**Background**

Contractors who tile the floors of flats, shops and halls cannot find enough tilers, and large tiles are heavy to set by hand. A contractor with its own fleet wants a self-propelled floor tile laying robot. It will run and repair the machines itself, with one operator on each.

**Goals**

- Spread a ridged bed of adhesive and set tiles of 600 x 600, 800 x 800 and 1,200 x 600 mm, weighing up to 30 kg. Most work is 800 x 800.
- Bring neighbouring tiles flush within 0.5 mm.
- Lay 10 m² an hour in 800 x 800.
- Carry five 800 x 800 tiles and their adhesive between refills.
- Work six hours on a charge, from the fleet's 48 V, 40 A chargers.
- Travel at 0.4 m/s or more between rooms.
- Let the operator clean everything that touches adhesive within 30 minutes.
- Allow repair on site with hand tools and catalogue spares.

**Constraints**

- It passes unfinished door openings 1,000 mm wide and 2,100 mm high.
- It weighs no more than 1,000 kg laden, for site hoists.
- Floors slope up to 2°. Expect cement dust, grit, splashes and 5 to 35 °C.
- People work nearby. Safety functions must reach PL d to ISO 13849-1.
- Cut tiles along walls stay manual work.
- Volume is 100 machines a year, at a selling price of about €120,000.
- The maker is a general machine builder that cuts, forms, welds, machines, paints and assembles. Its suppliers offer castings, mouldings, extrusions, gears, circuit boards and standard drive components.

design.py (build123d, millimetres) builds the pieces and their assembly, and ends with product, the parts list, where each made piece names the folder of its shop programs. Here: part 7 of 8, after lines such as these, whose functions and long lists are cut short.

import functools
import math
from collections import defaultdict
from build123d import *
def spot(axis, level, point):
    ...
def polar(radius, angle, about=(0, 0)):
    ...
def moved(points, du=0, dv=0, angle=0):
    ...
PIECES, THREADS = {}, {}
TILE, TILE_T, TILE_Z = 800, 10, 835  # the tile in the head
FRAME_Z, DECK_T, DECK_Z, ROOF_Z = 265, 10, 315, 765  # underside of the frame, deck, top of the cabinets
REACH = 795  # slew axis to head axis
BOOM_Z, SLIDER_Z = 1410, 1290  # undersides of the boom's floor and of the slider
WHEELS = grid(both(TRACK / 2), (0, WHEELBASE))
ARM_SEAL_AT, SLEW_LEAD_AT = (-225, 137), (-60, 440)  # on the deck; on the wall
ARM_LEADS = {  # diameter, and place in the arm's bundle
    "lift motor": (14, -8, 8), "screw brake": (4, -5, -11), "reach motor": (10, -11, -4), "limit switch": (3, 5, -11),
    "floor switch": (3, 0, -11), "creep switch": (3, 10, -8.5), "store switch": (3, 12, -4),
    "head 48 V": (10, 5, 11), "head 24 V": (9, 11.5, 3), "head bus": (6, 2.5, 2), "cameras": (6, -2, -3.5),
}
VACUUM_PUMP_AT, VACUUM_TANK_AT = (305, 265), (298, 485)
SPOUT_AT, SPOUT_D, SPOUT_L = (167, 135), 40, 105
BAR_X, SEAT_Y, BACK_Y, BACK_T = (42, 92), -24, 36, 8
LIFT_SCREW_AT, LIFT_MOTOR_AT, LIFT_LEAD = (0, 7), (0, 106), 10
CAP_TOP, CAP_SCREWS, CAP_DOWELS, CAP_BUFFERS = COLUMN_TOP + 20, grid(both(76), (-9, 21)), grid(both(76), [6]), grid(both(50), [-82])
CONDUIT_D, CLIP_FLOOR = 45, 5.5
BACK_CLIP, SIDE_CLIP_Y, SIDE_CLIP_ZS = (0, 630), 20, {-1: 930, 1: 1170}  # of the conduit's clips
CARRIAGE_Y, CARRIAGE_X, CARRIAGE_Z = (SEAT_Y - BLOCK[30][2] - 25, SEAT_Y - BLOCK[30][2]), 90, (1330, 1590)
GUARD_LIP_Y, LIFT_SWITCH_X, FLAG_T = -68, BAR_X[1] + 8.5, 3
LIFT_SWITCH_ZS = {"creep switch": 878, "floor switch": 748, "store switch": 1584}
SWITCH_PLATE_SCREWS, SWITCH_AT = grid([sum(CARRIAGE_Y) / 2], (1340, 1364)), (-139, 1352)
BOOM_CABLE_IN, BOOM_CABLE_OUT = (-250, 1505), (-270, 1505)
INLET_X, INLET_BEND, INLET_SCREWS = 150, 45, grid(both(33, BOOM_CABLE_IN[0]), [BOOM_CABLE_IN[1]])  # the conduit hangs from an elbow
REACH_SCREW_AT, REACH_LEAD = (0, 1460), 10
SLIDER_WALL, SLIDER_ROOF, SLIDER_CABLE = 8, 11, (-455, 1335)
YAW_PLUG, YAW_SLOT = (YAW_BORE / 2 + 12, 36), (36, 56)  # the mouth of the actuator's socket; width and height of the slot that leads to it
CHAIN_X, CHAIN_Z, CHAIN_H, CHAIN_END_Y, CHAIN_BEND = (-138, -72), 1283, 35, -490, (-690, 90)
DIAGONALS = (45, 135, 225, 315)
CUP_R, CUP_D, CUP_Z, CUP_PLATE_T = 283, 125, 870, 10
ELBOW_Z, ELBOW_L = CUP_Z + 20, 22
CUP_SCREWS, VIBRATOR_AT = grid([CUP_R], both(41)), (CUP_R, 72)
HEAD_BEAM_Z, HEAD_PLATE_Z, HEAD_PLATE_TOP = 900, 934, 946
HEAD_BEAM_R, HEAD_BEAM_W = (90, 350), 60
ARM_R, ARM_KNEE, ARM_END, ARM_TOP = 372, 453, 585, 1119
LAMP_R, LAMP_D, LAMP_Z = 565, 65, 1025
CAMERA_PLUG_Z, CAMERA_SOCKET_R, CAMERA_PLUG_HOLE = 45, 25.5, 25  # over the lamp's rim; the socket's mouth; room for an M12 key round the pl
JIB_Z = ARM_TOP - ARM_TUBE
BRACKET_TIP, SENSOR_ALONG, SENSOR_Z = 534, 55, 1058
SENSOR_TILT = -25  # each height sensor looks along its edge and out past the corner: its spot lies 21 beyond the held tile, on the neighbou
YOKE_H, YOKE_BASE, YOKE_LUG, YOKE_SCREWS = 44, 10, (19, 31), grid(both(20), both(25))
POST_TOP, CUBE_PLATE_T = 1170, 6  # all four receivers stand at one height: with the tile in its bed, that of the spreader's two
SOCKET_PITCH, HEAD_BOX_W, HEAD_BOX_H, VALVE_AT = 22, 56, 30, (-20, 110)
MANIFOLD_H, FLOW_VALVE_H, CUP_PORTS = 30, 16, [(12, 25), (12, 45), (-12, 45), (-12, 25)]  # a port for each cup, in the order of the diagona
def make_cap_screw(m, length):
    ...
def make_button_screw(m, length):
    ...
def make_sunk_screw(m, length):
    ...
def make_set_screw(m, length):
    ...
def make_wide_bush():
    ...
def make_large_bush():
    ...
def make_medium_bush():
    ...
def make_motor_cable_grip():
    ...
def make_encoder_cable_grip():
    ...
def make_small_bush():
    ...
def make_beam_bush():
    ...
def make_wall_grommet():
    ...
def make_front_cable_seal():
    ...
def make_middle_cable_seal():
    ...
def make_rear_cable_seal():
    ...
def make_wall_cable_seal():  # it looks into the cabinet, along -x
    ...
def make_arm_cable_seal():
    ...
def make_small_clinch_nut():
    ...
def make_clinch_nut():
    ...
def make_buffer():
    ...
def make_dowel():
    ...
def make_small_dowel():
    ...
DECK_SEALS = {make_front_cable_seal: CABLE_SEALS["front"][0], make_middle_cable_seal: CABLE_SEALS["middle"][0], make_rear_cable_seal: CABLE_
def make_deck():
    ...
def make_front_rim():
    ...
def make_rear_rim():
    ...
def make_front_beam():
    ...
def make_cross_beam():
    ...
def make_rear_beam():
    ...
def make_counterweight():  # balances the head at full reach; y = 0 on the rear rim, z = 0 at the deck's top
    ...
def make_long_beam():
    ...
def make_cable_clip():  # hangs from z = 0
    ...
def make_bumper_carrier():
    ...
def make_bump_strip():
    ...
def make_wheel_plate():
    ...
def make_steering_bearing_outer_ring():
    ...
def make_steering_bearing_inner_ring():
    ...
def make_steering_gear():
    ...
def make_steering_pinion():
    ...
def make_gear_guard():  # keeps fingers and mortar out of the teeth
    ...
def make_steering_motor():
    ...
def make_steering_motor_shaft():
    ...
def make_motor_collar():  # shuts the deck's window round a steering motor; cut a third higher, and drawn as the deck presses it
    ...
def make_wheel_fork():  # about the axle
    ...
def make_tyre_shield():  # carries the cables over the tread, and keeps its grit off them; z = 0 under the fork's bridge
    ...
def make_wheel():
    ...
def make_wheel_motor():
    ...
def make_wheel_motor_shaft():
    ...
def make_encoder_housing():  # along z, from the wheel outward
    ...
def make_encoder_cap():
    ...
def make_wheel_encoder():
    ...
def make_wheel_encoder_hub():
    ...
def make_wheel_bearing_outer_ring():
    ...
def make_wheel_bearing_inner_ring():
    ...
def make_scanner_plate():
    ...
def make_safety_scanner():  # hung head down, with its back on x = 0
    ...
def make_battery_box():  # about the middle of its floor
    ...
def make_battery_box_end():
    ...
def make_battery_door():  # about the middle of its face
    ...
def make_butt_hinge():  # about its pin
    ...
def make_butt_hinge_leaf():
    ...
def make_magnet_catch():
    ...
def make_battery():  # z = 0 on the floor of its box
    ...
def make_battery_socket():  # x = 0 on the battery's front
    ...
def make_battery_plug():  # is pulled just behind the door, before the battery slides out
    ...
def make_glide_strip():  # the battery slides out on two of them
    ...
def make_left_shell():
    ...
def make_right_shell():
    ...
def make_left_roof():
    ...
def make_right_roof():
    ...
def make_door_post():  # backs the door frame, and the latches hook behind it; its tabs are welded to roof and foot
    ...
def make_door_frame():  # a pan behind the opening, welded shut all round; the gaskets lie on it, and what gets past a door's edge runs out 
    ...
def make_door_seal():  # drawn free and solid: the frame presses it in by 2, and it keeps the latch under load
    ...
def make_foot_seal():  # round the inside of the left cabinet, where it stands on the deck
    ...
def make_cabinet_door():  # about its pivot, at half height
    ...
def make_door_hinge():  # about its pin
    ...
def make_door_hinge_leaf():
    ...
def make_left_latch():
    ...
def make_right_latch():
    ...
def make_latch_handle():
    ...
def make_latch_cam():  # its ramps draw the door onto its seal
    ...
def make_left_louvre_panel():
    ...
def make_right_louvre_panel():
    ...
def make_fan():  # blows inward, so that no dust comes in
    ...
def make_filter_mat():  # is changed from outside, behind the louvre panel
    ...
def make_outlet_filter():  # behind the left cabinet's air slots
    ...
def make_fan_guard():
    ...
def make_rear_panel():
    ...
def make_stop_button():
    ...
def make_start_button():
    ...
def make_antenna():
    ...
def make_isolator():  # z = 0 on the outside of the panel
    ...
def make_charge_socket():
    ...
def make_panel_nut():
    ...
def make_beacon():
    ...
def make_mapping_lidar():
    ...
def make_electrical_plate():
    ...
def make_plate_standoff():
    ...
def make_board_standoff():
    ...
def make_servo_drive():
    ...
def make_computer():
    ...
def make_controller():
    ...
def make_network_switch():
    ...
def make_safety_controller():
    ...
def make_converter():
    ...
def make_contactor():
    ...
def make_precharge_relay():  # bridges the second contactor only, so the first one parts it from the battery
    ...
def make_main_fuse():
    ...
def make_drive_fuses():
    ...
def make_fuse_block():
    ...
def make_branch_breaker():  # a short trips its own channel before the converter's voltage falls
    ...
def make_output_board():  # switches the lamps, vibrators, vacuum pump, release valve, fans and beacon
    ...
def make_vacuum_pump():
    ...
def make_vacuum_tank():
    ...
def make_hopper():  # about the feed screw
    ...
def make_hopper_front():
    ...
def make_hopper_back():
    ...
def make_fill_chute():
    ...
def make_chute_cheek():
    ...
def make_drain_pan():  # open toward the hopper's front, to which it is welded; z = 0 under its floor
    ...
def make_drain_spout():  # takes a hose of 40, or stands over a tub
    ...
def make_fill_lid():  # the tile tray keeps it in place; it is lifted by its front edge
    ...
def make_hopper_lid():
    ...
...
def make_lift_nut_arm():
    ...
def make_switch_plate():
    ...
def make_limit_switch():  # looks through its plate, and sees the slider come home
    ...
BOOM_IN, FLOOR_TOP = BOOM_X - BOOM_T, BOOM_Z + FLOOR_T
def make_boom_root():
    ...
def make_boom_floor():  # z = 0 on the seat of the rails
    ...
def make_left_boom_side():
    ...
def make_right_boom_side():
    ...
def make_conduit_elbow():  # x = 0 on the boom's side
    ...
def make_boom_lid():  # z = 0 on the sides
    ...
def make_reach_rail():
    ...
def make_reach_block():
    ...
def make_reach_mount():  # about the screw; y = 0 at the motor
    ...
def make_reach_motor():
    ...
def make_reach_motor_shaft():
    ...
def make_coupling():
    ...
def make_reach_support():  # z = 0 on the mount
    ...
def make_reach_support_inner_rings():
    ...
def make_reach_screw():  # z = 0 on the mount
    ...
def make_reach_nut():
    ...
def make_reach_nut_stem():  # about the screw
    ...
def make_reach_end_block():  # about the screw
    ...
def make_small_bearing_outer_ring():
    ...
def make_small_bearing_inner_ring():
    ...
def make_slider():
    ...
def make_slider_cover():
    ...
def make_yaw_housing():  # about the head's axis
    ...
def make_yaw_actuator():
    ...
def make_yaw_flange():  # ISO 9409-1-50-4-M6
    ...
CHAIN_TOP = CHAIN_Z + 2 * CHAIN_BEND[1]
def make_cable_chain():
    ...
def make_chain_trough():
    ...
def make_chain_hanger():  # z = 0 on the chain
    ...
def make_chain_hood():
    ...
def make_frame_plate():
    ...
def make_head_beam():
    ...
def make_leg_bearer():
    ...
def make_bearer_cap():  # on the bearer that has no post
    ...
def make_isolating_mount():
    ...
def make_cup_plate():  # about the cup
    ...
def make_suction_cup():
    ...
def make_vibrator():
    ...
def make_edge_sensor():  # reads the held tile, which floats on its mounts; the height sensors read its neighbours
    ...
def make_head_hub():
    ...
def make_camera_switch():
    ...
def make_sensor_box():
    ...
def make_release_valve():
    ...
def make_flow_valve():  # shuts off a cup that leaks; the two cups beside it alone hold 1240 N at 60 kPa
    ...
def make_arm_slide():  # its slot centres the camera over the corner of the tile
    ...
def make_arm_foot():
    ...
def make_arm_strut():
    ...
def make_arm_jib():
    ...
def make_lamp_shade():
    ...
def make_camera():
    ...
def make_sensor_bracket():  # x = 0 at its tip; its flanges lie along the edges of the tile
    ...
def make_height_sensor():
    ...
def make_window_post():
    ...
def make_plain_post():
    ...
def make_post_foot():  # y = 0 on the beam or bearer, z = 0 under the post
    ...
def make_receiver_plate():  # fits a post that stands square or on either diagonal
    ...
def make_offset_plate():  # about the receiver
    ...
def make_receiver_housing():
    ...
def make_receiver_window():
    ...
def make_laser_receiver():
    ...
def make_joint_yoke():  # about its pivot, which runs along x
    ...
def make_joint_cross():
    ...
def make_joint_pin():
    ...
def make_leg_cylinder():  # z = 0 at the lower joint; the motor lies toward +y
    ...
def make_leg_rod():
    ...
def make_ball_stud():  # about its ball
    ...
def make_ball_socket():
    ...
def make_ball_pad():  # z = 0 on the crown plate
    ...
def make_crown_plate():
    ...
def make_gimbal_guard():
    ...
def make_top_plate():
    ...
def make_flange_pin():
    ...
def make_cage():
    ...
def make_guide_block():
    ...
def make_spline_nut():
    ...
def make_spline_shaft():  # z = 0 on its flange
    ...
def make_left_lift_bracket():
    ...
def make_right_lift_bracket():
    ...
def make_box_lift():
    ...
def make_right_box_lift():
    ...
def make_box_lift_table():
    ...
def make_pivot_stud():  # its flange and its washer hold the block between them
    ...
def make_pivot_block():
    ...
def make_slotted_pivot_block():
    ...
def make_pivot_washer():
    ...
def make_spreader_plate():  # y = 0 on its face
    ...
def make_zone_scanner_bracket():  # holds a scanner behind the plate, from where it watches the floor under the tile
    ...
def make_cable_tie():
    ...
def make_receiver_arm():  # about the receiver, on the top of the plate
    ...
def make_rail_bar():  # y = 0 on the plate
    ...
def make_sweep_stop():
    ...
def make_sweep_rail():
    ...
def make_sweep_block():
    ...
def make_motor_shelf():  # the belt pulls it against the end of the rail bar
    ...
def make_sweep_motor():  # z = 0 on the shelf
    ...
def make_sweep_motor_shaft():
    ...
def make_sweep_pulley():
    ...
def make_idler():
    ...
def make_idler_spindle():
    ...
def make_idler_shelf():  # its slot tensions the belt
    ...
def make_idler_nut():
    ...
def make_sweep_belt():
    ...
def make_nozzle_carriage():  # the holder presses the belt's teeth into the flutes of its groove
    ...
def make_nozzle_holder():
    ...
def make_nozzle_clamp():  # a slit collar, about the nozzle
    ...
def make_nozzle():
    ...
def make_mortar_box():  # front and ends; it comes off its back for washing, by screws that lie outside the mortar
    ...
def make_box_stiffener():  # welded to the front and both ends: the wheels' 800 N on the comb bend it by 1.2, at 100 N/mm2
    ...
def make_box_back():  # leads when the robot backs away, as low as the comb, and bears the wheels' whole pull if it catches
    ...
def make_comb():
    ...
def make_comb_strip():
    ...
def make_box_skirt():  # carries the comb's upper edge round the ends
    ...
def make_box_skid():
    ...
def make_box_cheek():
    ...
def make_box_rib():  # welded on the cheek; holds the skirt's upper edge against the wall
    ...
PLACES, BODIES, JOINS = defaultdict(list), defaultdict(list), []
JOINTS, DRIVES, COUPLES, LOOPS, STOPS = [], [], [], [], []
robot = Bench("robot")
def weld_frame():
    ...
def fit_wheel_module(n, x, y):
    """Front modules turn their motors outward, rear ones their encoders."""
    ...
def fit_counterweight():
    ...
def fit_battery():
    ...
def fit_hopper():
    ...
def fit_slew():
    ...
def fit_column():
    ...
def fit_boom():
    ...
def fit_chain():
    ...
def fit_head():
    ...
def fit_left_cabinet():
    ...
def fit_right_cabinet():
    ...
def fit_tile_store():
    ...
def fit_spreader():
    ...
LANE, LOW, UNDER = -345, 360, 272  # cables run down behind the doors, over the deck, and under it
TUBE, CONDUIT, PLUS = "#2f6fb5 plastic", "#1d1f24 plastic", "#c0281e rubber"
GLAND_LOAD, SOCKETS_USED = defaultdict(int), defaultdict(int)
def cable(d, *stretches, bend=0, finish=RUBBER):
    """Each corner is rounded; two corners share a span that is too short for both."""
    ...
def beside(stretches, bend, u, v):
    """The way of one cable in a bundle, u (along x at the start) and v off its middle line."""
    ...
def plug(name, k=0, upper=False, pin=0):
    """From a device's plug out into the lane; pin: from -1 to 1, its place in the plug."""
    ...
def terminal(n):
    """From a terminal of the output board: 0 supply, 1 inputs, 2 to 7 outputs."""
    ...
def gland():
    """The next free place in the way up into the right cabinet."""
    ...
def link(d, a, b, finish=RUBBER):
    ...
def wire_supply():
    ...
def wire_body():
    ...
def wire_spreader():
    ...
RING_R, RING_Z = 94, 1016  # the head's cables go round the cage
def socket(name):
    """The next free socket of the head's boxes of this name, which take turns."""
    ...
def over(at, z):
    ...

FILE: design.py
def wire_arm():
    column, carriage, slider, head = robot.on(body="column"), robot.on(body="carriage"), robot.on(body="slider"), robot.on(Pos(0, -REACH, 0), "head")
    # From the clip under the frame to the turntable 620 of free loop take the slew's 185 degrees: 300 a metre, in cables made for 360.
    back, side, bend = BACK_Y + BACK_T + CLIP_FLOOR + CONDUIT_D / 2, BAR_X[1] + CLIP_FLOOR + CONDUIT_D / 2, 3 * CONDUIT_D
    bore = [(robot, (*ARM_SEAL_AT, 305), (*ARM_SEAL_AT, 240, 55), (-15, 106, 240, 55), (-15, 112, 70, 55), (0, 0, 70, 55), (0, 0, 400)), (column, (0, 0, 455, 60), (0, back, 530, 60))]
    # The conduit's moving loop rolls at a radius of three diameters, and is long enough for the whole lift; the hump between its clips stands still.
    conduit = [(column, (0, back, 600), (0, back, 690), (-115, back, 790), (-side, SIDE_CLIP_Y, 885), (-side, SIDE_CLIP_Y, 1000), (8 - side, 84, 1372), (side, 84, 1372), (side, SIDE_CLIP_Y, 1207), (side, SIDE_CLIP_Y, 897)),
               (carriage, (INLET_X, BOOM_CABLE_IN[0], 897), (INLET_X, BOOM_CABLE_IN[0], BOOM_CABLE_IN[1] - INLET_BEND))]
    inlet = [(carriage, (INLET_X, *BOOM_CABLE_IN, INLET_BEND), (BOOM_IN - 5, *BOOM_CABLE_IN), (-BOOM_IN + 10, *BOOM_CABLE_OUT), (sum(CHAIN_X) / 2, *BOOM_CABLE_OUT, 32))]
    x, (y, r) = sum(CHAIN_X) / 2, CHAIN_BEND
    upper, lower = CHAIN_TOP - CHAIN_H / 2, CHAIN_Z + CHAIN_H / 2
    chain = [(carriage, (x, -345, upper, 35)), (slider, (x, y - r + CHAIN_H / 2, upper), (x, y - r + CHAIN_H / 2, lower), (x, CHAIN_END_Y + 45, lower, 32))]
    hang = [(slider, (x, CHAIN_END_Y + 17, lower - 48), (x - 5, -510, 1185)), (head, (-50, 195, 1060), (150, 370, 1060), (130, 330, 1235), (15, 215, 1200), (15, 215, 1090))]  # slack for the whole yaw
    cable(CONDUIT_D, *conduit, bend=bend, finish=CONDUIT)
    cable(48, *hang, bend=150, finish=CONDUIT)

    def rising(start, u, v, count):
        """From a plug into the bundle, and along so many of its corners; u, v: its place in it."""
        way = beside(bore + conduit + inlet, bend, u, v)[:count]
        x, y, *_ = way[0][1]
        return (robot, *start, (LANE, y, LOW + 10), (x, y, LOW + 10, 45)), *way

    def lead(name, start, count, *onward):
        d, u, v = ARM_LEADS[name]
        cable(d, *rising(start, u, v, count), *onward)

    def to_head(u, end):
        return *beside(chain + hang, r - CHAIN_H / 2, u, 0)[:-1], (head, over(end, 1050), end)

    in_bore, in_boom = 8, -2  # corners of the bundle: to the back of the column, to the inside of the boom
    lead("lift motor", plug("Servo drive", 4), in_bore, (column, (48, 80, 610), (70, 46, 720), (70, 46, 1480), (46, LIFT_MOTOR_AT[1], 1600), (46, LIFT_MOTOR_AT[1], CAP_TOP - 177)))
    lead("screw brake", plug("Safety controller", upper=True), in_bore, (column, (40, 80, 610), (40, 50, 720), (40, 50, 1480), (62, 62, 1560), (70, 62, CAP_TOP + 55), (30, 36, CAP_TOP + 55)))
    for k, (name, z) in enumerate(LIFT_SWITCH_ZS.items()):  # up behind the guard's lip
        x, y = LIFT_SWITCH_X, GUARD_LIP_Y + 14 + 4 * k
        lead(name, plug("Safety controller"), in_bore, (column, (60, 80, 600), (x - 3, 45, 620), (x - 3, y, 650), (x - 3, y, z - 75), (x + 10, GUARD_LIP_Y + 5, z - 55), (x + 5, GUARD_LIP_Y - 8, z - 30), (x + 3, GUARD_LIP_Y - 8, z - 9)))
    lead("reach motor", plug("Servo drive", 5), in_boom, (carriage, (-25, -235, 1512), (0, -180, 1520), (38, -140, 1520), (38, -140, REACH_SCREW_AT[1] + 8)))
    switch = (-CARRIAGE_X - 12, SWITCH_AT[0])
    lead("limit switch", plug("Safety controller"), None, (carriage, (*switch, 1490), (*switch, SWITCH_AT[1] + 17)))
    for name, start, u, box in (("head 48 V", plug("Drive fuses", upper=True), -13.5, "Head hub"), ("head 24 V", plug("Branch breaker", upper=True, pin=1), -4, "Head hub"),
                                ("head bus", plug("Servo drive", 0, True, 1), 3.5, "Head hub"), ("cameras", plug("Computer", upper=True), 9.5, "Camera switch")):
        lead(name, start, None, *to_head(u, socket(box)))
    for start in (terminal(3), terminal(4), terminal(5), plug("Safety controller", pin=1)):  # vibrators, lamps, and the valve's minus and plus: cores of the head's 24 V cable, drawn as far as its start
        link(3, start, plug("Branch breaker", upper=True, pin=1))
    tank, way = (VACUUM_TANK_AT[0], VACUUM_TANK_AT[1] - 50), gland()
    suction = [(*tank, DECK_Z + 116), (*tank, 530), (*way, 530), (*way, UNDER), (SPOUT_AT[0], way[1] + 50, UNDER), (-190, way[1] + 14, UNDER), (-262, way[1] + 14, 285), (-262, way[1] - 8, 240)]
    cable(6, (robot, *suction), *rising([], 4.5, -5, None)[3:], *to_head(15.5, (VALVE_AT[0] + 18, VALVE_AT[1], HEAD_PLATE_TOP + MANIFOLD_H)), finish=TUBE)
    yaw = socket("Head hub")
    cable(8, (head, yaw, over(yaw, 1050)), *beside(chain + hang, r - CHAIN_H / 2, 0, 12)[-2:3:-1],
          (slider, (sum(CHAIN_X) / 2 - 5, *SLIDER_CABLE), (0, *SLIDER_CABLE), (0, -600, SLIDER_Z + YAW_PLUG[1]), (0, YAW_PLUG[0] - REACH, SLIDER_Z + YAW_PLUG[1])))
    for d, a, b in ((4, socket("Head hub"), (*VALVE_AT, HEAD_PLATE_TOP + 62)), (5, socket("Head hub"), socket("Camera switch")), (5, socket("Sensor box"), socket("Sensor box"))):
        cable(d, (head, a, over(a, 1045), over(b, 1045), b))
    a, b = socket("Head hub"), socket("Sensor box")
    cable(6, (head, a, over(a, 1020), (205, 205, 1020), over(b, 1020), b))


def round_cage(start, target):
    """From a socket or the valve round the cage, toward a point of the robot; each lead has its own place in the ring."""
    GLAND_LOAD["ring"] += 1
    r, z = RING_R + 6 * (GLAND_LOAD["ring"] % 4), RING_Z + 4 * (GLAND_LOAD["ring"] // 4)
    first = math.degrees(math.atan2(start[1], start[0]))
    turn = (math.degrees(math.atan2(target[1] + REACH, target[0])) - first + 180) % 360 - 180
    count = round(abs(turn) / 35)
    return robot.on(Pos(0, -REACH, 0), "head"), start, over(start, z), *[(*polar(r, first + turn * (k + 0.5) / count), z) for k in range(count)]


def wire_leg(head, leg):
    way = [(0, 112, YOKE_H + 20), (0, 80, YOKE_H + 20)]
    cable(7, round_cage(socket("Head hub"), leg.point(*way[0])), (leg, *way))


def wire_post(arm, post, cube, offset, side):
    """Out along a beam, down at this side of the post, and up through its foot."""
    out, way = [(150, -40, 965), (235, -45, 965)], [(*side, 965), (*side, 885), (0, 0, 885)]
    window = [(0, 0, POST_TOP - 24), (0, 30, POST_TOP - 24)] if offset else []
    cable(4, round_cage(socket("Sensor box"), arm.point(*out[0])), (arm, *out), (post, *way, *window), (cube, (0, 0, -24), (0, 0, CUBE_PLATE_T + 14)))


def wire_camera_arm(arm, n, bracket):
    side = -1 if DIAGONALS[n - 1] == 225 else 1
    way = [(150, side * 43, 965), (255, side * 45, 950), (310, side * 46, 1006), (370, side * 40, 1064), (428, side * 25, 1080)]
    if DIAGONALS[n - 1] == 225:
        way = [(95, 95, 985), (160, 120, 962), (172, 40, 960), (172, -56, 966), (250, -62, 912), (315, -100, 955), (385, -68, 1015), (412, -32, 1048)]
    start = lambda name, at: round_cage(socket(name), arm.point(*at))
    cable(22, (arm, *way), bend=90, finish=CONDUIT)
    z = LAMP_Z + CAMERA_PLUG_Z
    cable(6, start("Camera switch", way[0]), (arm, *way, (460, side * 26, z), (490, 0, z), (LAMP_R - CAMERA_SOCKET_R, 0, z)))
    top, above = [polar(r, 90 + SENSOR_TILT, (SENSOR_ALONG, SENSOR_Z - JIB_Z)) for r in (27, 60)]
    for axis, y in (("y", 1), ("x", -1)):
        crossing = [(way[-1][0] - 5, 0, ARM_TOP + 12)] * (y * way[-1][1] < 0)
        cable(4, start("Sensor box", way[0]), (arm, *way, *crossing), (bracket, spot(axis, -10, above), spot(axis, -10, top)))
    along = (150, 43, 965)
    cable(4, start("Sensor box", along), (arm, along, (250, 45, 960), (310, 50, 925), (HEAD_BEAM_R[1] + 11, 55, 915), (HEAD_BEAM_R[1] + 11, 36, 915)))
    cable(4, start("Head hub", along), (arm, along, (245, 45, 960), (*VIBRATOR_AT, 960), (*VIBRATOR_AT, CUP_Z + CUP_PLATE_T + 36)))
    way = [(150, -43, 965), (252, -48, 965), (250, -75, ELBOW_Z), (CUP_R, -60, ELBOW_Z), (CUP_R, -ELBOW_L, ELBOW_Z)]
    port = (*moved(CUP_PORTS, *VALVE_AT)[n - 1], HEAD_PLATE_TOP + MANIFOLD_H + FLOW_VALVE_H)
    cable(6, round_cage(port, arm.point(*way[0])), (arm, *way), finish=TUBE)


if __name__ == "__main__":
    weld_frame()
    fit_hopper()
    fit_slew()
    fit_left_cabinet()
    fit_right_cabinet()
    rolling = [fit_wheel_module(n, *at) for n, at in enumerate(WHEELS, 1)]
    fit_counterweight()
    fit_spreader()
    fit_column()
    fit_boom()
    cups = fit_head()
    fit_chain()
    fit_battery()
    fit_tile_store()
    robot.put(make_tile, Pos(0, -REACH, TILE_Z), "-z", "head")
    wire_supply()
    wire_body()
    wire_spreader()
    wire_arm()

    assembly = Compound(children=[
        *[place * make_wide_bush() for place in PLACES["Wide bush"]],  # Wide bush
        *[place * make_large_bush() for place in PLACES["Large bush"]],  # Large bush
        *[place * make_medium_bush() for place in PLACES["Medium bush"]],  # Medium bush
        *[place * make_motor_cable_grip() for place in PLACES["Motor cable grip"]],  # Motor cable grip
        *[place * make_encoder_cable_grip() for place in PLACES["Encoder cable grip"]],  # Encoder cable grip
        *[place * make_small_bush() for place in PLACES["Small bush"]],  # Small bush
        *[place * make_beam_bush() for place in PLACES["Beam bush"]],  # Beam bush
        *[place * make_wall_grommet() for place in PLACES["Wall grommet"]],  # Wall grommet
        *[place * make_front_cable_seal() for place in PLACES["Front cable seal"]],  # Front cable seal
        *[place * make_middle_cable_seal() for place in PLACES["Middle cable seal"]],  # Middle cable seal
        *[place * make_rear_cable_seal() for place in PLACES["Rear cable seal"]],  # Rear cable seal
        *[place * make_wall_cable_seal() for place in PLACES["Wall cable seal"]],  # Wall cable seal
        *[place * make_arm_cable_seal() for place in PLACES["Arm cable seal"]],  # Arm cable seal
        *[place * make_small_clinch_nut() for place in PLACES["Small clinch nut"]],  # Small clinch nut
        *[place * make_clinch_nut() for place in PLACES["Clinch nut"]],  # Clinch nut
        *[place * make_buffer() for place in PLACES["Buffer"]],  # Buffer
        *[place * make_dowel() for place in PLACES["Dowel"]],  # Dowel
        *[place * make_small_dowel() for place in PLACES["Small dowel"]],  # Small dowel
        *[place * make_deck() for place in PLACES["Deck"]],  # Deck
        *[place * make_front_rim() for place in PLACES["Front rim"]],  # Front rim
        *[place * make_rear_rim() for place in PLACES["Rear rim"]],  # Rear rim
        *[place * make_front_beam() for place in PLACES["Front beam"]],  # Front beam
        *[place * make_cross_beam() for place in PLACES["Cross beam"]],  # Cross beam
        *[place * make_rear_beam() for place in PLACES["Rear beam"]],  # Rear beam
        *[place * make_counterweight() for place in PLACES["Counterweight"]],  # Counterweight
        *[place * make_long_beam() for place in PLACES["Long beam"]],  # Long beam
        *[place * make_cable_clip() for place in PLACES["Cable clip"]],  # Cable clip
        *[place * make_bumper_carrier() for place in PLACES["Bumper carrier"]],  # Bumper carrier
        *[place * make_bump_strip() for place in PLACES["Bump strip"]],  # Bump strip
        *[place * make_wheel_plate() for place in PLACES["Wheel plate"]],  # Wheel plate
        *[place * make_steering_bearing_outer_ring() for place in PLACES["Steering bearing outer ring"]],  # Steering bearing outer ring
        *[place * make_steering_bearing_inner_ring() for place in PLACES["Steering bearing inner ring"]],  # Steering bearing inner ring
        *[place * make_steering_gear() for place in PLACES["Steering gear"]],  # Steering gear
        *[place * make_steering_pinion() for place in PLACES["Steering pinion"]],  # Steering pinion
        *[place * make_gear_guard() for place in PLACES["Gear guard"]],  # Gear guard
        *[place * make_steering_motor() for place in PLACES["Steering motor"]],  # Steering motor
        *[place * make_steering_motor_shaft() for place in PLACES["Steering motor shaft"]],  # Steering motor shaft
        *[place * make_motor_collar() for place in PLACES["Motor collar"]],  # Motor collar
        *[place * make_wheel_fork() for place in PLACES["Wheel fork"]],  # Wheel fork
        *[place * make_tyre_shield() for place in PLACES["Tyre shield"]],  # Tyre shield
        *[place * make_wheel() for place in PLACES["Wheel"]],  # Wheel
        *[place * make_wheel_motor() for place in PLACES["Wheel motor"]],  # Wheel motor
        *[place * make_wheel_motor_shaft() for place in PLACES["Wheel motor shaft"]],  # Wheel motor shaft
        *[place * make_encoder_housing() for place in PLACES["Encoder housing"]],  # Encoder housing
        *[place * make_encoder_cap() for place in PLACES["Encoder cap"]],  # Encoder cap
        *[place * make_wheel_encoder() for place in PLACES["Wheel encoder"]],  # Wheel encoder
        *[place * make_wheel_encoder_hub() for place in PLACES["Wheel encoder hub"]],  # Wheel encoder hub
        *[place * make_wheel_bearing_outer_ring() for place in PLACES["Wheel bearing outer ring"]],  # Wheel bearing outer ring
        *[place * make_wheel_bearing_inner_ring() for place in PLACES["Wheel bearing inner ring"]],  # Wheel bearing inner ring
        *[place * make_scanner_plate() for place in PLACES["Scanner plate"]],  # Scanner plate
        *[place * make_safety_scanner() for place in PLACES["Safety scanner"]],  # Safety scanner
        *[place * make_battery_box() for place in PLACES["Battery box"]],  # Battery box
        *[place * make_battery_box_end() for place in PLACES["Battery box end"]],  # Battery box end
        *[place * make_battery_door() for place in PLACES["Battery door"]],  # Battery door
        *[place * make_butt_hinge() for place in PLACES["Butt hinge"]],  # Butt hinge
        *[place * make_butt_hinge_leaf() for place in PLACES["Butt hinge leaf"]],  # Butt hinge leaf
        *[place * make_magnet_catch() for place in PLACES["Magnet catch"]],  # Magnet catch
        *[place * make_battery() for place in PLACES["Battery"]],  # Battery
        *[place * make_battery_socket() for place in PLACES["Battery socket"]],  # Battery socket
        *[place * make_battery_plug() for place in PLACES["Battery plug"]],  # Battery plug
        *[place * make_glide_strip() for place in PLACES["Glide strip"]],  # Glide strip
        *[place * make_left_shell() for place in PLACES["Left shell"]],  # Left shell
        *[place * make_right_shell() for place in PLACES["Right shell"]],  # Right shell
        *[place * make_left_roof() for place in PLACES["Left roof"]],  # Left roof
        *[place * make_right_roof() for place in PLACES["Right roof"]],  # Right roof
        *[place * make_door_post() for place in PLACES["Door post"]],  # Door post
        *[place * make_door_frame() for place in PLACES["Door frame"]],  # Door frame
        *[place * make_door_seal() for place in PLACES["Door seal"]],  # Door seal
        *[place * make_foot_seal() for place in PLACES["Foot seal"]],  # Foot seal
        *[place * make_cabinet_door() for place in PLACES["Cabinet door"]],  # Cabinet door
        *[place * make_door_hinge() for place in PLACES["Door hinge"]],  # Door hinge
        *[place * make_door_hinge_leaf() for place in PLACES["Door hinge leaf"]],  # Door hinge leaf
        *[place * make_left_latch() for place in PLACES["Left latch"]],  # Left latch
        *[place * make_right_latch() for place in PLACES["Right latch"]],  # Right latch
        *[place * make_latch_handle() for place in PLACES["Latch handle"]],  # Latch handle
        *[place * make_latch_cam() for place in PLACES["Latch cam"]],  # Latch cam
        *[place * make_left_louvre_panel() for place in PLACES["Left louvre panel"]],  # Left louvre panel
        *[place * make_right_louvre_panel() for place in PLACES["Right louvre panel"]],  # Right louvre panel
        *[place * make_fan() for place in PLACES["Fan"]],  # Fan
        *[place * make_filter_mat() for place in PLACES["Filter mat"]],  # Filter mat
        *[place * make_outlet_filter() for place in PLACES["Outlet filter"]],  # Outlet filter
        *[place * make_fan_guard() for place in PLACES["Fan guard"]],  # Fan guard
        *[place * make_rear_panel() for place in PLACES["Rear panel"]],  # Rear panel
        *[place * make_stop_button() for place in PLACES["Stop button"]],  # Stop button
        *[place * make_start_button() for place in PLACES["Start button"]],  # Start button
        *[place * make_antenna() for place in PLACES["Antenna"]],  # Antenna
        *[place * make_isolator() for place in PLACES["Isolator"]],  # Isolator
        *[place * make_charge_socket() for place in PLACES["Charge socket"]],  # Charge socket
        *[place * make_panel_nut() for place in PLACES["Panel nut"]],  # Panel nut
        *[place * make_beacon() for place in PLACES["Beacon"]],  # Beacon
        *[place * make_mapping_lidar() for place in PLACES["Mapping lidar"]],  # Mapping lidar
        *[place * make_electrical_plate() for place in PLACES["Electrical plate"]],  # Electrical plate
        *[place * make_plate_standoff() for place in PLACES["Plate standoff"]],  # Plate standoff
        *[place * make_board_standoff() for place in PLACES["Board standoff"]],  # Board standoff
        *[place * make_servo_drive() for place in PLACES["Servo drive"]],  # Servo drive
        *[place * make_computer() for place in PLACES["Computer"]],  # Computer
        *[place * make_controller() for place in PLACES["Controller"]],  # Controller
        *[place * make_network_switch() for place in PLACES["Network switch"]],  # Network switch
        *[place * make_safety_controller() for place in PLACES["Safety controller"]],  # Safety controller
        *[place * make_converter() for place in PLACES["Converter"]],  # Converter
        *[place * make_contactor() for place in PLACES["Contactor"]],  # Contactor
        *[place * make_precharge_relay() for place in PLACES["Precharge relay"]],  # Precharge relay
        *[place * make_main_fuse() for place in PLACES["Main fuse"]],  # Main fuse
        *[place * make_drive_fuses() for place in PLACES["Drive fuses"]],  # Drive fuses
        *[place * make_fuse_block() for place in PLACES["Fuse block"]],  # Fuse block
        *[place * make_branch_breaker() for place in PLACES["Branch breaker"]],  # Branch breaker
        *[place * make_output_board() for place in PLACES["Output board"]],  # Output board
        *[place * make_vacuum_pump() for place in PLACES["Vacuum pump"]],  # Vacuum pump
        *[place * make_vacuum_tank() for place in PLACES["Vacuum tank"]],  # Vacuum tank
        *[place * make_hopper() for place in PLACES["Hopper"]],  # Hopper
        *[place * make_hopper_front() for place in PLACES["Hopper front"]],  # Hopper front
        *[place * make_hopper_back() for place in PLACES["Hopper back"]],  # Hopper back
        *[place * make_fill_chute() for place in PLACES["Fill chute"]],  # Fill chute
        *[place * make_chute_cheek() for place in PLACES["Chute cheek"]],  # Chute cheek
        *[place * make_drain_pan() for place in PLACES["Drain pan"]],  # Drain pan
        *[place * make_drain_spout() for place in PLACES["Drain spout"]],  # Drain spout
        *[place * make_fill_lid() for place in PLACES["Fill lid"]],  # Fill lid
        *[place * make_hopper_lid() for place in PLACES["Hopper lid"]],  # Hopper lid
        *[place * make_lid_switch() for place in PLACES["Lid switch"]],  # Lid switch
        *[place * make_level_switch() for place in PLACES["Level switch"]],  # Level switch
        *[place * make_tie_rod() for place in PLACES["Tie rod"]],  # Tie rod
        *[place * make_bearing_stud() for place in PLACES["Bearing stud"]],  # Bearing stud
        *[place * make_wing_nut() for place in PLACES["Wing nut"]],  # Wing nut
        *[place * make_mortar_pump() for place in PLACES["Mortar pump"]],  # Mortar pump
        *[place * make_pressure_switch() for place in PLACES["Pressure switch"]],  # Pressure switch
        *[place * make_pump_rest() for place in PLACES["Pump rest"]],  # Pump rest
        *[place * make_pump_seal() for place in PLACES["Pump seal"]],  # Pump seal
        *[place * make_mixer_seal() for place in PLACES["Mixer seal"]],  # Mixer seal
        *[place * make_hose_ferrule() for place in PLACES["Hose ferrule"]],  # Hose ferrule
        *[place * make_feed_screw() for place in PLACES["Feed screw"]],  # Feed screw
        *[place * make_mixer_motor() for place in PLACES["Mixer motor"]],  # Mixer motor
        *[place * make_mixer_motor_shaft() for place in PLACES["Mixer motor shaft"]],  # Mixer motor shaft
        *[place * make_end_bearing() for place in PLACES["End bearing"]],  # End bearing
        *[place * make_end_bearing_stub() for place in PLACES["End bearing stub"]],  # End bearing stub
        *[place * make_stirrer_shaft() for place in PLACES["Stirrer shaft"]],  # Stirrer shaft
        *[place * make_stirrer_paddle() for place in PLACES["Stirrer paddle"]],  # Stirrer paddle
        *[place * make_tile_tray() for place in PLACES["Tile tray"]],  # Tile tray
        *[place * make_tile_bearer() for place in PLACES["Tile bearer"]],  # Tile bearer
        *[place * make_stop_arm() for place in PLACES["Stop arm"]],  # Stop arm
        *[place * make_tile_stop() for place in PLACES["Tile stop"]],  # Tile stop
        *[place * make_tile() for place in PLACES["Tile"]],  # Tile
        *[place * make_pedestal() for place in PLACES["Pedestal"]],  # Pedestal
        *[place * make_slew_switch_bracket() for place in PLACES["Slew switch bracket"]],  # Slew switch bracket
        *[place * make_slew_reducer() for place in PLACES["Slew reducer"]],  # Slew reducer
        *[place * make_slew_reducer_output() for place in PLACES["Slew reducer output"]],  # Slew reducer output
        *[place * make_slew_input_gear() for place in PLACES["Slew input gear"]],  # Slew input gear
        *[place * make_slew_motor() for place in PLACES["Slew motor"]],  # Slew motor
        *[place * make_slew_motor_shaft() for place in PLACES["Slew motor shaft"]],  # Slew motor shaft
        *[place * make_turntable() for place in PLACES["Turntable"]],  # Turntable
        *[place * make_column_foot() for place in PLACES["Column foot"]],  # Column foot
        *[place * make_left_column_bar() for place in PLACES["Left column bar"]],  # Left column bar
        *[place * make_right_column_bar() for place in PLACES["Right column bar"]],  # Right column bar
        *[place * make_column_back() for place in PLACES["Column back"]],  # Column back
        *[place * make_conduit_clip() for place in PLACES["Conduit clip"]],  # Conduit clip
        *[place * make_lift_rail() for place in PLACES["Lift rail"]],  # Lift rail
        *[place * make_lift_block() for place in PLACES["Lift block"]],  # Lift block
        *[place * make_left_rail_guard() for place in PLACES["Left rail guard"]],  # Left rail guard
        *[place * make_right_rail_guard() for place in PLACES["Right rail guard"]],  # Right rail guard
        *[place * make_lift_switch() for place in PLACES["Lift switch"]],  # Lift switch
        *[place * make_lower_bearing_block() for place in PLACES["Lower bearing block"]],  # Lower bearing block
        *[place * make_lift_bearing_outer_ring() for place in PLACES["Lift bearing outer ring"]],  # Lift bearing outer ring
        *[place * make_lift_bearing_inner_ring() for place in PLACES["Lift bearing inner ring"]],  # Lift bearing inner ring
        *[place * make_lift_screw() for place in PLACES["Lift screw"]],  # Lift screw
        *[place * make_key() for place in PLACES["Key"]],  # Key
        *[place * make_lift_nut() for place in PLACES["Lift nut"]],  # Lift nut
        *[place * make_lift_support() for place in PLACES["Lift support"]],  # Lift support
        *[place * make_lift_support_inner_rings() for place in PLACES["Lift support inner rings"]],  # Lift support inner rings
        *[place * make_column_cap() for place in PLACES["Column cap"]],  # Column cap
        *[place * make_lift_motor_plate() for place in PLACES["Lift motor plate"]],  # Lift motor plate
        *[place * make_lift_motor() for place in PLACES["Lift motor"]],  # Lift motor
        *[place * make_lift_motor_shaft() for place in PLACES["Lift motor shaft"]],  # Lift motor shaft
        *[place * make_lift_pulley() for place in PLACES["Lift pulley"]],  # Lift pulley
        *[place * make_lift_motor_pulley() for place in PLACES["Lift motor pulley"]],  # Lift motor pulley
        *[place * make_lift_belt() for place in PLACES["Lift belt"]],  # Lift belt
        *[place * make_brake_bridge() for place in PLACES["Brake bridge"]],  # Brake bridge
        *[place * make_screw_brake() for place in PLACES["Screw brake"]],  # Screw brake
        *[place * make_screw_brake_hub() for place in PLACES["Screw brake hub"]],  # Screw brake hub
        *[place * make_lift_motor_cover() for place in PLACES["Lift motor cover"]],  # Lift motor cover
        *[place * make_belt_guard() for place in PLACES["Belt guard"]],  # Belt guard
        *[place * make_carriage_plate() for place in PLACES["Carriage plate"]],  # Carriage plate
        *[place * make_lift_flag() for place in PLACES["Lift flag"]],  # Lift flag
        *[place * make_lift_nut_arm() for place in PLACES["Lift nut arm"]],  # Lift nut arm
        *[place * make_switch_plate() for place in PLACES["Switch plate"]],  # Switch plate
        *[place * make_limit_switch() for place in PLACES["Limit switch"]],  # Limit switch
        *[place * make_boom_root() for place in PLACES["Boom root"]],  # Boom root
        *[place * make_boom_floor() for place in PLACES["Boom floor"]],  # Boom floor
        *[place * make_left_boom_side() for place in PLACES["Left boom side"]],  # Left boom side
        *[place * make_right_boom_side() for place in PLACES["Right boom side"]],  # Right boom side
        *[place * make_conduit_elbow() for place in PLACES["Conduit elbow"]],  # Conduit elbow
        *[place * make_boom_lid() for place in PLACES["Boom lid"]],  # Boom lid
        *[place * make_reach_rail() for place in PLACES["Reach rail"]],  # Reach rail
        *[place * make_reach_block() for place in PLACES["Reach block"]],  # Reach block
        *[place * make_reach_mount() for place in PLACES["Reach mount"]],  # Reach mount
        *[place * make_reach_motor() for place in PLACES["Reach motor"]],  # Reach motor
        *[place * make_reach_motor_shaft() for place in PLACES["Reach motor shaft"]],  # Reach motor shaft
        *[place * make_coupling() for place in PLACES["Coupling"]],  # Coupling
        *[place * make_reach_support() for place in PLACES["Reach support"]],  # Reach support
        *[place * make_reach_support_inner_rings() for place in PLACES["Reach support inner rings"]],  # Reach support inner rings
        *[place * make_reach_screw() for place in PLACES["Reach screw"]],  # Reach screw
        *[place * make_reach_nut() for place in PLACES["Reach nut"]],  # Reach nut
        *[place * make_reach_nut_stem() for place in PLACES["Reach nut stem"]],  # Reach nut stem
        *[place * make_reach_end_block() for place in PLACES["Reach end block"]],  # Reach end block
        *[place * make_small_bearing_outer_ring() for place in PLACES["Small bearing outer ring"]],  # Small bearing outer ring
        *[place * make_small_bearing_inner_ring() for place in PLACES["Small bearing inner ring"]],  # Small bearing inner ring
        *[place * make_slider() for place in PLACES["Slider"]],  # Slider
        *[place * make_slider_cover() for place in PLACES["Slider cover"]],  # Slider cover
        *[place * make_yaw_housing() for place in PLACES["Yaw housing"]],  # Yaw housing
        *[place * make_yaw_actuator() for place in PLACES["Yaw actuator"]],  # Yaw actuator
        *[place * make_yaw_flange() for place in PLACES["Yaw flange"]],  # Yaw flange
        *[place * make_cable_chain() for place in PLACES["Cable chain"]],  # Cable chain
        *[place * make_chain_trough() for place in PLACES["Chain trough"]],  # Chain trough
        *[place * make_chain_hanger() for place in PLACES["Chain hanger"]],  # Chain hanger
        *[place * make_chain_hood() for place in PLACES["Chain hood"]],  # Chain hood

        *[place * make_frame_plate() for place in PLACES["Frame plate"]],  # Frame plate
        *[place * make_head_beam() for place in PLACES["Head beam"]],  # Head beam
        *[place * make_leg_bearer() for place in PLACES["Leg bearer"]],  # Leg bearer
        *[place * make_bearer_cap() for place in PLACES["Bearer cap"]],  # Bearer cap
        *[place * make_isolating_mount() for place in PLACES["Isolating mount"]],  # Isolating mount
        *[place * make_cup_plate() for place in PLACES["Cup plate"]],  # Cup plate
        *[place * make_suction_cup() for place in PLACES["Suction cup"]],  # Suction cup
        *[place * make_vibrator() for place in PLACES["Vibrator"]],  # Vibrator
        *[place * make_edge_sensor() for place in PLACES["Edge sensor"]],  # Edge sensor
        *[place * make_head_hub() for place in PLACES["Head hub"]],  # Head hub
        *[place * make_camera_switch() for place in PLACES["Camera switch"]],  # Camera switch
        *[place * make_sensor_box() for place in PLACES["Sensor box"]],  # Sensor box
        *[place * make_release_valve() for place in PLACES["Release valve"]],  # Release valve
        *[place * make_flow_valve() for place in PLACES["Flow valve"]],  # Flow valve
        *[place * make_arm_slide() for place in PLACES["Arm slide"]],  # Arm slide
        *[place * make_arm_foot() for place in PLACES["Arm foot"]],  # Arm foot
        *[place * make_arm_strut() for place in PLACES["Arm strut"]],  # Arm strut
        *[place * make_arm_jib() for place in PLACES["Arm jib"]],  # Arm jib
        *[place * make_lamp_shade() for place in PLACES["Lamp shade"]],  # Lamp shade
        *[place * make_camera() for place in PLACES["Camera"]],  # Camera
        *[place * make_sensor_bracket() for place in PLACES["Sensor bracket"]],  # Sensor bracket
        *[place * make_height_sensor() for place in PLACES["Height sensor"]],  # Height sensor
        *[place * make_window_post() for place in PLACES["Window post"]],  # Window post
        *[place * make_plain_post() for place in PLACES["Plain post"]],  # Plain post
        *[place * make_post_foot() for place in PLACES["Post foot"]],  # Post foot
        *[place * make_receiver_plate() for place in PLACES["Receiver plate"]],  # Receiver plate
        *[place * make_offset_plate() for place in PLACES["Offset plate"]],  # Offset plate
        *[place * make_receiver_housing() for place in PLACES["Receiver housing"]],  # Receiver housing
        *[place * make_receiver_window() for place in PLACES["Receiver window"]],  # Receiver window
        *[place * make_laser_receiver() for place in PLACES["Laser receiver"]],  # Laser receiver
        *[place * make_joint_yoke() for place in PLACES["Joint yoke"]],  # Joint yoke
        *[place * make_joint_cross() for place in PLACES["Joint cross"]],  # Joint cross
        *[place * make_joint_pin() for place in PLACES["Joint pin"]],  # Joint pin
        *[place * make_leg_cylinder() for place in PLACES["Leg cylinder"]],  # Leg cylinder
        *[place * make_leg_rod() for place in PLACES["Leg rod"]],  # Leg rod
        *[place * make_ball_stud() for place in PLACES["Ball stud"]],  # Ball stud
        *[place * make_ball_socket() for place in PLACES["Ball socket"]],  # Ball socket
        *[place * make_ball_pad() for place in PLACES["Ball pad"]],  # Ball pad
        *[place * make_crown_plate() for place in PLACES["Crown plate"]],  # Crown plate
        *[place * make_gimbal_guard() for place in PLACES["Gimbal guard"]],  # Gimbal guard
        *[place * make_top_plate() for place in PLACES["Top plate"]],  # Top plate
        *[place * make_flange_pin() for place in PLACES["Flange pin"]],  # Flange pin
        *[place * make_cage() for place in PLACES["Cage"]],  # Cage
        *[place * make_guide_block() for place in PLACES["Guide block"]],  # Guide block
        *[place * make_spline_nut() for place in PLACES["Spline nut"]],  # Spline nut
        *[place * make_spline_shaft() for place in PLACES["Spline shaft"]],  # Spline shaft
        *[place * make_left_lift_bracket() for place in PLACES["Left lift bracket"]],  # Left lift bracket
        *[place * make_right_lift_bracket() for place in PLACES["Right lift bracket"]],  # Right lift bracket
        *[place * make_box_lift() for place in PLACES["Box lift"]],  # Box lift
        *[place * make_right_box_lift() for place in PLACES["Right box lift"]],  # Right box lift
        *[place * make_box_lift_table() for place in PLACES["Box lift table"]],  # Box lift table
        *[place * make_pivot_stud() for place in PLACES["Pivot stud"]],  # Pivot stud
        *[place * make_pivot_block() for place in PLACES["Pivot block"]],  # Pivot block
        *[place * make_slotted_pivot_block() for place in PLACES["Slotted pivot block"]],  # Slotted pivot block
        *[place * make_pivot_washer() for place in PLACES["Pivot washer"]],  # Pivot washer
        *[place * make_spreader_plate() for place in PLACES["Spreader plate"]],  # Spreader plate
        *[place * make_zone_scanner_bracket() for place in PLACES["Zone scanner bracket"]],  # Zone scanner bracket
        *[place * make_cable_tie() for place in PLACES["Cable tie"]],  # Cable tie
        *[place * make_receiver_arm() for place in PLACES["Receiver arm"]],  # Receiver arm
        *[place * make_rail_bar() for place in PLACES["Rail bar"]],  # Rail bar
        *[place * make_sweep_stop() for place in PLACES["Sweep stop"]],  # Sweep stop
        *[place * make_sweep_rail() for place in PLACES["Sweep rail"]],  # Sweep rail
        *[place * make_sweep_block() for place in PLACES["Sweep block"]],  # Sweep block
        *[place * make_motor_shelf() for place in PLACES["Motor shelf"]],  # Motor shelf
        *[place * make_sweep_motor() for place in PLACES["Sweep motor"]],  # Sweep motor
        *[place * make_sweep_motor_shaft() for place in PLACES["Sweep motor shaft"]],  # Sweep motor shaft
        *[place * make_sweep_pulley() for place in PLACES["Sweep pulley"]],  # Sweep pulley
        *[place * make_idler() for place in PLACES["Idler"]],  # Idler
        *[place * make_idler_spindle() for place in PLACES["Idler spindle"]],  # Idler spindle
        *[place * make_idler_shelf() for place in PLACES["Idler shelf"]],  # Idler shelf
        *[place * make_idler_nut() for place in PLACES["Idler nut"]],  # Idler nut
        *[place * make_sweep_belt() for place in PLACES["Sweep belt"]],  # Sweep belt
        *[place * make_nozzle_carriage() for place in PLACES["Nozzle carriage"]],  # Nozzle carriage
        *[place * make_nozzle_holder() for place in PLACES["Nozzle holder"]],  # Nozzle holder
        *[place * make_nozzle_clamp() for place in PLACES["Nozzle clamp"]],  # Nozzle clamp
        *[place * make_nozzle() for place in PLACES["Nozzle"]],  # Nozzle
        *[place * make_mortar_box() for place in PLACES["Mortar box"]],  # Mortar box
        *[place * make_box_stiffener() for place in PLACES["Box stiffener"]],  # Box stiffener
        *[place * make_box_back() for place in PLACES["Box back"]],  # Box back
        *[place * make_comb() for place in PLACES["Comb"]],  # Comb
        *[place * make_comb_strip() for place in PLACES["Comb strip"]],  # Comb strip
        *[place * make_box_skirt() for place in PLACES["Box skirt"]],  # Box skirt
        *[place * make_box_skid() for place in PLACES["Box skid"]],  # Box skid
        *[place * make_box_cheek() for place in PLACES["Box cheek"]],  # Box cheek
        *[place * make_box_rib() for place in PLACES["Box rib"]],  # Box rib
        *[place * make_button_screw(3, 6) for place in PLACES["Button screw M3x6, thread lock"]],  # Button screw M3x6, thread lock
        *[place * make_button_screw(3, 10) for place in PLACES["Button screw M3x10"]],  # Button screw M3x10
        *[place * make_button_screw(3, 16) for place in PLACES["Button screw M3x16"]],  # Button screw M3x16
        *[place * make_button_screw(4, 6) for place in PLACES["Button screw M4x6, thread lock"]],  # Button screw M4x6, thread lock
        *[place * make_button_screw(4, 8) for place in PLACES["Button screw M4x8, thread lock"]],  # Button screw M4x8, thread lock
        *[place * make_button_screw(4, 10) for place in PLACES["Button screw M4x10"]],  # Button screw M4x10
        *[place * make_button_screw(4, 12) for place in PLACES["Button screw M4x12"]],  # Button screw M4x12
        *[place * make_button_screw(4, 16) for place in PLACES["Button screw M4x16"]],  # Button screw M4x16
        *[place * make_button_screw(4, 25) for place in PLACES["Button screw M4x25"]],  # Button screw M4x25
        *[place * make_button_screw(4, 30) for place in PLACES["Button screw M4x30"]],  # Button screw M4x30
        *[place * make_button_screw(5, 8) for place in PLACES["Button screw M5x8, thread lock"]],  # Button screw M5x8, thread lock
        *[place * make_button_screw(5, 10) for place in PLACES["Button screw M5x10, thread lock"]],  # Button screw M5x10, thread lock
        *[place * make_button_screw(5, 16) for place in PLACES["Button screw M5x16"]],  # Button screw M5x16
        *[place * make_button_screw(6, 20) for place in PLACES["Button screw M6x20"]],  # Button screw M6x20
        *[place * make_cap_screw(3, 10) for place in PLACES["Cap screw M3x10"]],  # Cap screw M3x10
        *[place * make_cap_screw(3, 16) for place in PLACES["Cap screw M3x16"]],  # Cap screw M3x16
        *[place * make_cap_screw(4, 8) for place in PLACES["Cap screw M4x8, thread lock"]],  # Cap screw M4x8, thread lock
        *[place * make_cap_screw(4, 10) for place in PLACES["Cap screw M4x10"]],  # Cap screw M4x10
        *[place * make_cap_screw(4, 12) for place in PLACES["Cap screw M4x12"]],  # Cap screw M4x12
        *[place * make_cap_screw(4, 12) for place in PLACES["Cap screw M4x12, nylon patch"]],  # Cap screw M4x12, nylon patch
        *[place * make_cap_screw(4, 12) for place in PLACES["Cap screw M4x12, thread lock"]],  # Cap screw M4x12, thread lock
        *[place * make_cap_screw(4, 16) for place in PLACES["Cap screw M4x16"]],  # Cap screw M4x16
        *[place * make_cap_screw(4, 16) for place in PLACES["Cap screw M4x16, thread lock"]],  # Cap screw M4x16, thread lock
        *[place * make_cap_screw(4, 20) for place in PLACES["Cap screw M4x20"]],  # Cap screw M4x20
        *[place * make_cap_screw(4, 25) for place in PLACES["Cap screw M4x25"]],  # Cap screw M4x25
        *[place * make_cap_screw(4, 25) for place in PLACES["Cap screw M4x25, thread lock"]],  # Cap screw M4x25, thread lock
        *[place * make_cap_screw(5, 12) for place in PLACES["Cap screw M5x12"]],  # Cap screw M5x12
        *[place * make_cap_screw(5, 16) for place in PLACES["Cap screw M5x16"]],  # Cap screw M5x16
        *[place * make_cap_screw(5, 16) for place in PLACES["Cap screw M5x16, thread lock"]],  # Cap screw M5x16, thread lock
        *[place * make_cap_screw(5, 20) for place in PLACES["Cap screw M5x20"]],  # Cap screw M5x20
        *[place * make_cap_screw(5, 20) for place in PLACES["Cap screw M5x20, thread lock"]],  # Cap screw M5x20, thread lock
        *[place * make_cap_screw(5, 35) for place in PLACES["Cap screw M5x35"]],  # Cap screw M5x35
        *[place * make_cap_screw(5, 45) for place in PLACES["Cap screw M5x45"]],  # Cap screw M5x45
        *[place * make_cap_screw(5, 100) for place in PLACES["Cap screw M5x100"]],  # Cap screw M5x100
        *[place * make_cap_screw(6, 12) for place in PLACES["Cap screw M6x12, thread lock"]],  # Cap screw M6x12, thread lock
        *[place * make_cap_screw(6, 16) for place in PLACES["Cap screw M6x16"]],  # Cap screw M6x16
        *[place * make_cap_screw(6, 16) for place in PLACES["Cap screw M6x16, thread lock"]],  # Cap screw M6x16, thread lock
        *[place * make_cap_screw(6, 20) for place in PLACES["Cap screw M6x20"]],  # Cap screw M6x20
        *[place * make_cap_screw(6, 25) for place in PLACES["Cap screw M6x25"]],  # Cap screw M6x25
        *[place * make_cap_screw(6, 30) for place in PLACES["Cap screw M6x30"]],  # Cap screw M6x30
        *[place * make_cap_screw(6, 35) for place in PLACES["Cap screw M6x35"]],  # Cap screw M6x35
        *[place * make_cap_screw(6, 50) for place in PLACES["Cap screw M6x50"]],  # Cap screw M6x50
        *[place * make_cap_screw(6, 65) for place in PLACES["Cap screw M6x65"]],  # Cap screw M6x65
        *[place * make_cap_screw(8, 12) for place in PLACES["Cap screw M8x12, thread lock"]],  # Cap screw M8x12, thread lock
        *[place * make_cap_screw(8, 20) for place in PLACES["Cap screw M8x20"]],  # Cap screw M8x20
        *[place * make_cap_screw(8, 25) for place in PLACES["Cap screw M8x25"]],  # Cap screw M8x25
        *[place * make_cap_screw(8, 30) for place in PLACES["Cap screw M8x30"]],  # Cap screw M8x30
        *[place * make_cap_screw(8, 35) for place in PLACES["Cap screw M8x35"]],  # Cap screw M8x35
        *[place * make_cap_screw(8, 40) for place in PLACES["Cap screw M8x40"]],  # Cap screw M8x40
        *[place * make_cap_screw(8, 50) for place in PLACES["Cap screw M8x50"]],  # Cap screw M8x50
        *[place * make_cap_screw(10, 30) for place in PLACES["Cap screw M10x30"]],  # Cap screw M10x30
        *[place * make_cap_screw(10, 35) for place in PLACES["Cap screw M10x35"]],  # Cap screw M10x35
        *[place * make_cap_screw(10, 55) for place in PLACES["Cap screw M10x55"]],  # Cap screw M10x55
        *[place * make_cap_screw(12, 70) for place in PLACES["Cap screw M12x70"]],  # Cap screw M12x70
        *[place * make_set_screw(4, 6) for place in PLACES["Set screw M4x6, thread lock"]],  # Set screw M4x6, thread lock
        *[place * make_set_screw(4, 8) for place in PLACES["Set screw M4x8, thread lock"]],  # Set screw M4x8, thread lock
        *[place * make_set_screw(4, 10) for place in PLACES["Set screw M4x10, thread lock"]],  # Set screw M4x10, thread lock
        *[place * make_set_screw(5, 6) for place in PLACES["Set screw M5x6, thread lock"]],  # Set screw M5x6, thread lock
        *[place * make_set_screw(5, 16) for place in PLACES["Set screw M5x16, thread lock"]],  # Set screw M5x16, thread lock
        *[place * make_set_screw(5, 20) for place in PLACES["Set screw M5x20, thread lock"]],  # Set screw M5x20, thread lock
        *[place * make_set_screw(6, 20) for place in PLACES["Set screw M6x20, thread lock"]],  # Set screw M6x20, thread lock
        *[place * make_sunk_screw(3, 10) for place in PLACES["Sunk screw M3x10"]],  # Sunk screw M3x10
        *[place * make_sunk_screw(4, 8) for place in PLACES["Sunk screw M4x8, thread lock"]],  # Sunk screw M4x8, thread lock
        *[place * make_sunk_screw(4, 10) for place in PLACES["Sunk screw M4x10, thread lock"]],  # Sunk screw M4x10, thread lock
        *[place * make_sunk_screw(4, 12) for place in PLACES["Sunk screw M4x12"]],  # Sunk screw M4x12
        *[place * make_sunk_screw(4, 16) for place in PLACES["Sunk screw M4x16"]],  # Sunk screw M4x16
        *[place * make_sunk_screw(5, 12) for place in PLACES["Sunk screw M5x12"]],  # Sunk screw M5x12
        *[place * make_sunk_screw(5, 12) for place in PLACES["Sunk screw M5x12, thread lock"]],  # Sunk screw M5x12, thread lock
        *[place * make_sunk_screw(5, 16) for place in PLACES["Sunk screw M5x16"]],  # Sunk screw M5x16
        *[place * make_sunk_screw(5, 16) for place in PLACES["Sunk screw M5x16, thread lock"]],  # Sunk screw M5x16, thread lock
        *[place * make_sunk_screw(5, 20) for place in PLACES["Sunk screw M5x20"]],  # Sunk screw M5x20
        *[place * make_sunk_screw(6, 16) for place in PLACES["Sunk screw M6x16, thread lock"]],  # Sunk screw M6x16, thread lock
        *[place * make_sunk_screw(6, 20) for place in PLACES["Sunk screw M6x20"]],  # Sunk screw M6x20
        *[place * make_sunk_screw(6, 25) for place in PLACES["Sunk screw M6x25"]],  # Sunk screw M6x25
        *[place * make_sunk_screw(8, 20) for place in PLACES["Sunk screw M8x20, thread lock"]],  # Sunk screw M8x20, thread lock
    ])

    product = {
        "name": "Floor tile laying robot",
        "yearly": 100,

        "pieces": {name: {**entry, **({"threads": THREADS[name]} if "bought" in entry and THREADS.get(name) else {})} for name, entry in PIECES.items()},
        "bodies": BODIES,
        "joins": JOINS,
        # The ranges are each axis's own; the controller keeps the head off the body. At full reach and height, with 30 kg in the head and hopper and store
        # empty, the centre of mass lies 89 inside the wheels and 640 high: the robot would tip at 8 degrees, or at 1.4 m/s2. So it works on floors within
        # 3 degrees, and every safety stop ramps the wheels down at 0.8 m/s2 before the brakes fall in. Unless the slider is home, the safety controller
        # holds the wheels to 0.15 m/s: 9 J, against 18 J that tip the robot on such a floor, so it stands a loss of power too.
        # With the mortar box down, the wheels pull with 800 N at most.
        "joints": JOINTS,
        "stops": STOPS,
        "loops": LOOPS,
        "couples": COUPLES,
        "drives": DRIVES,
        "rolls": {"along": [0, 1, 0], "wheels": rolling},
        "tools": [{"on": cups[0], "at": [0, -REACH, TILE_Z + TILE_T], "payload_kg": 30}],
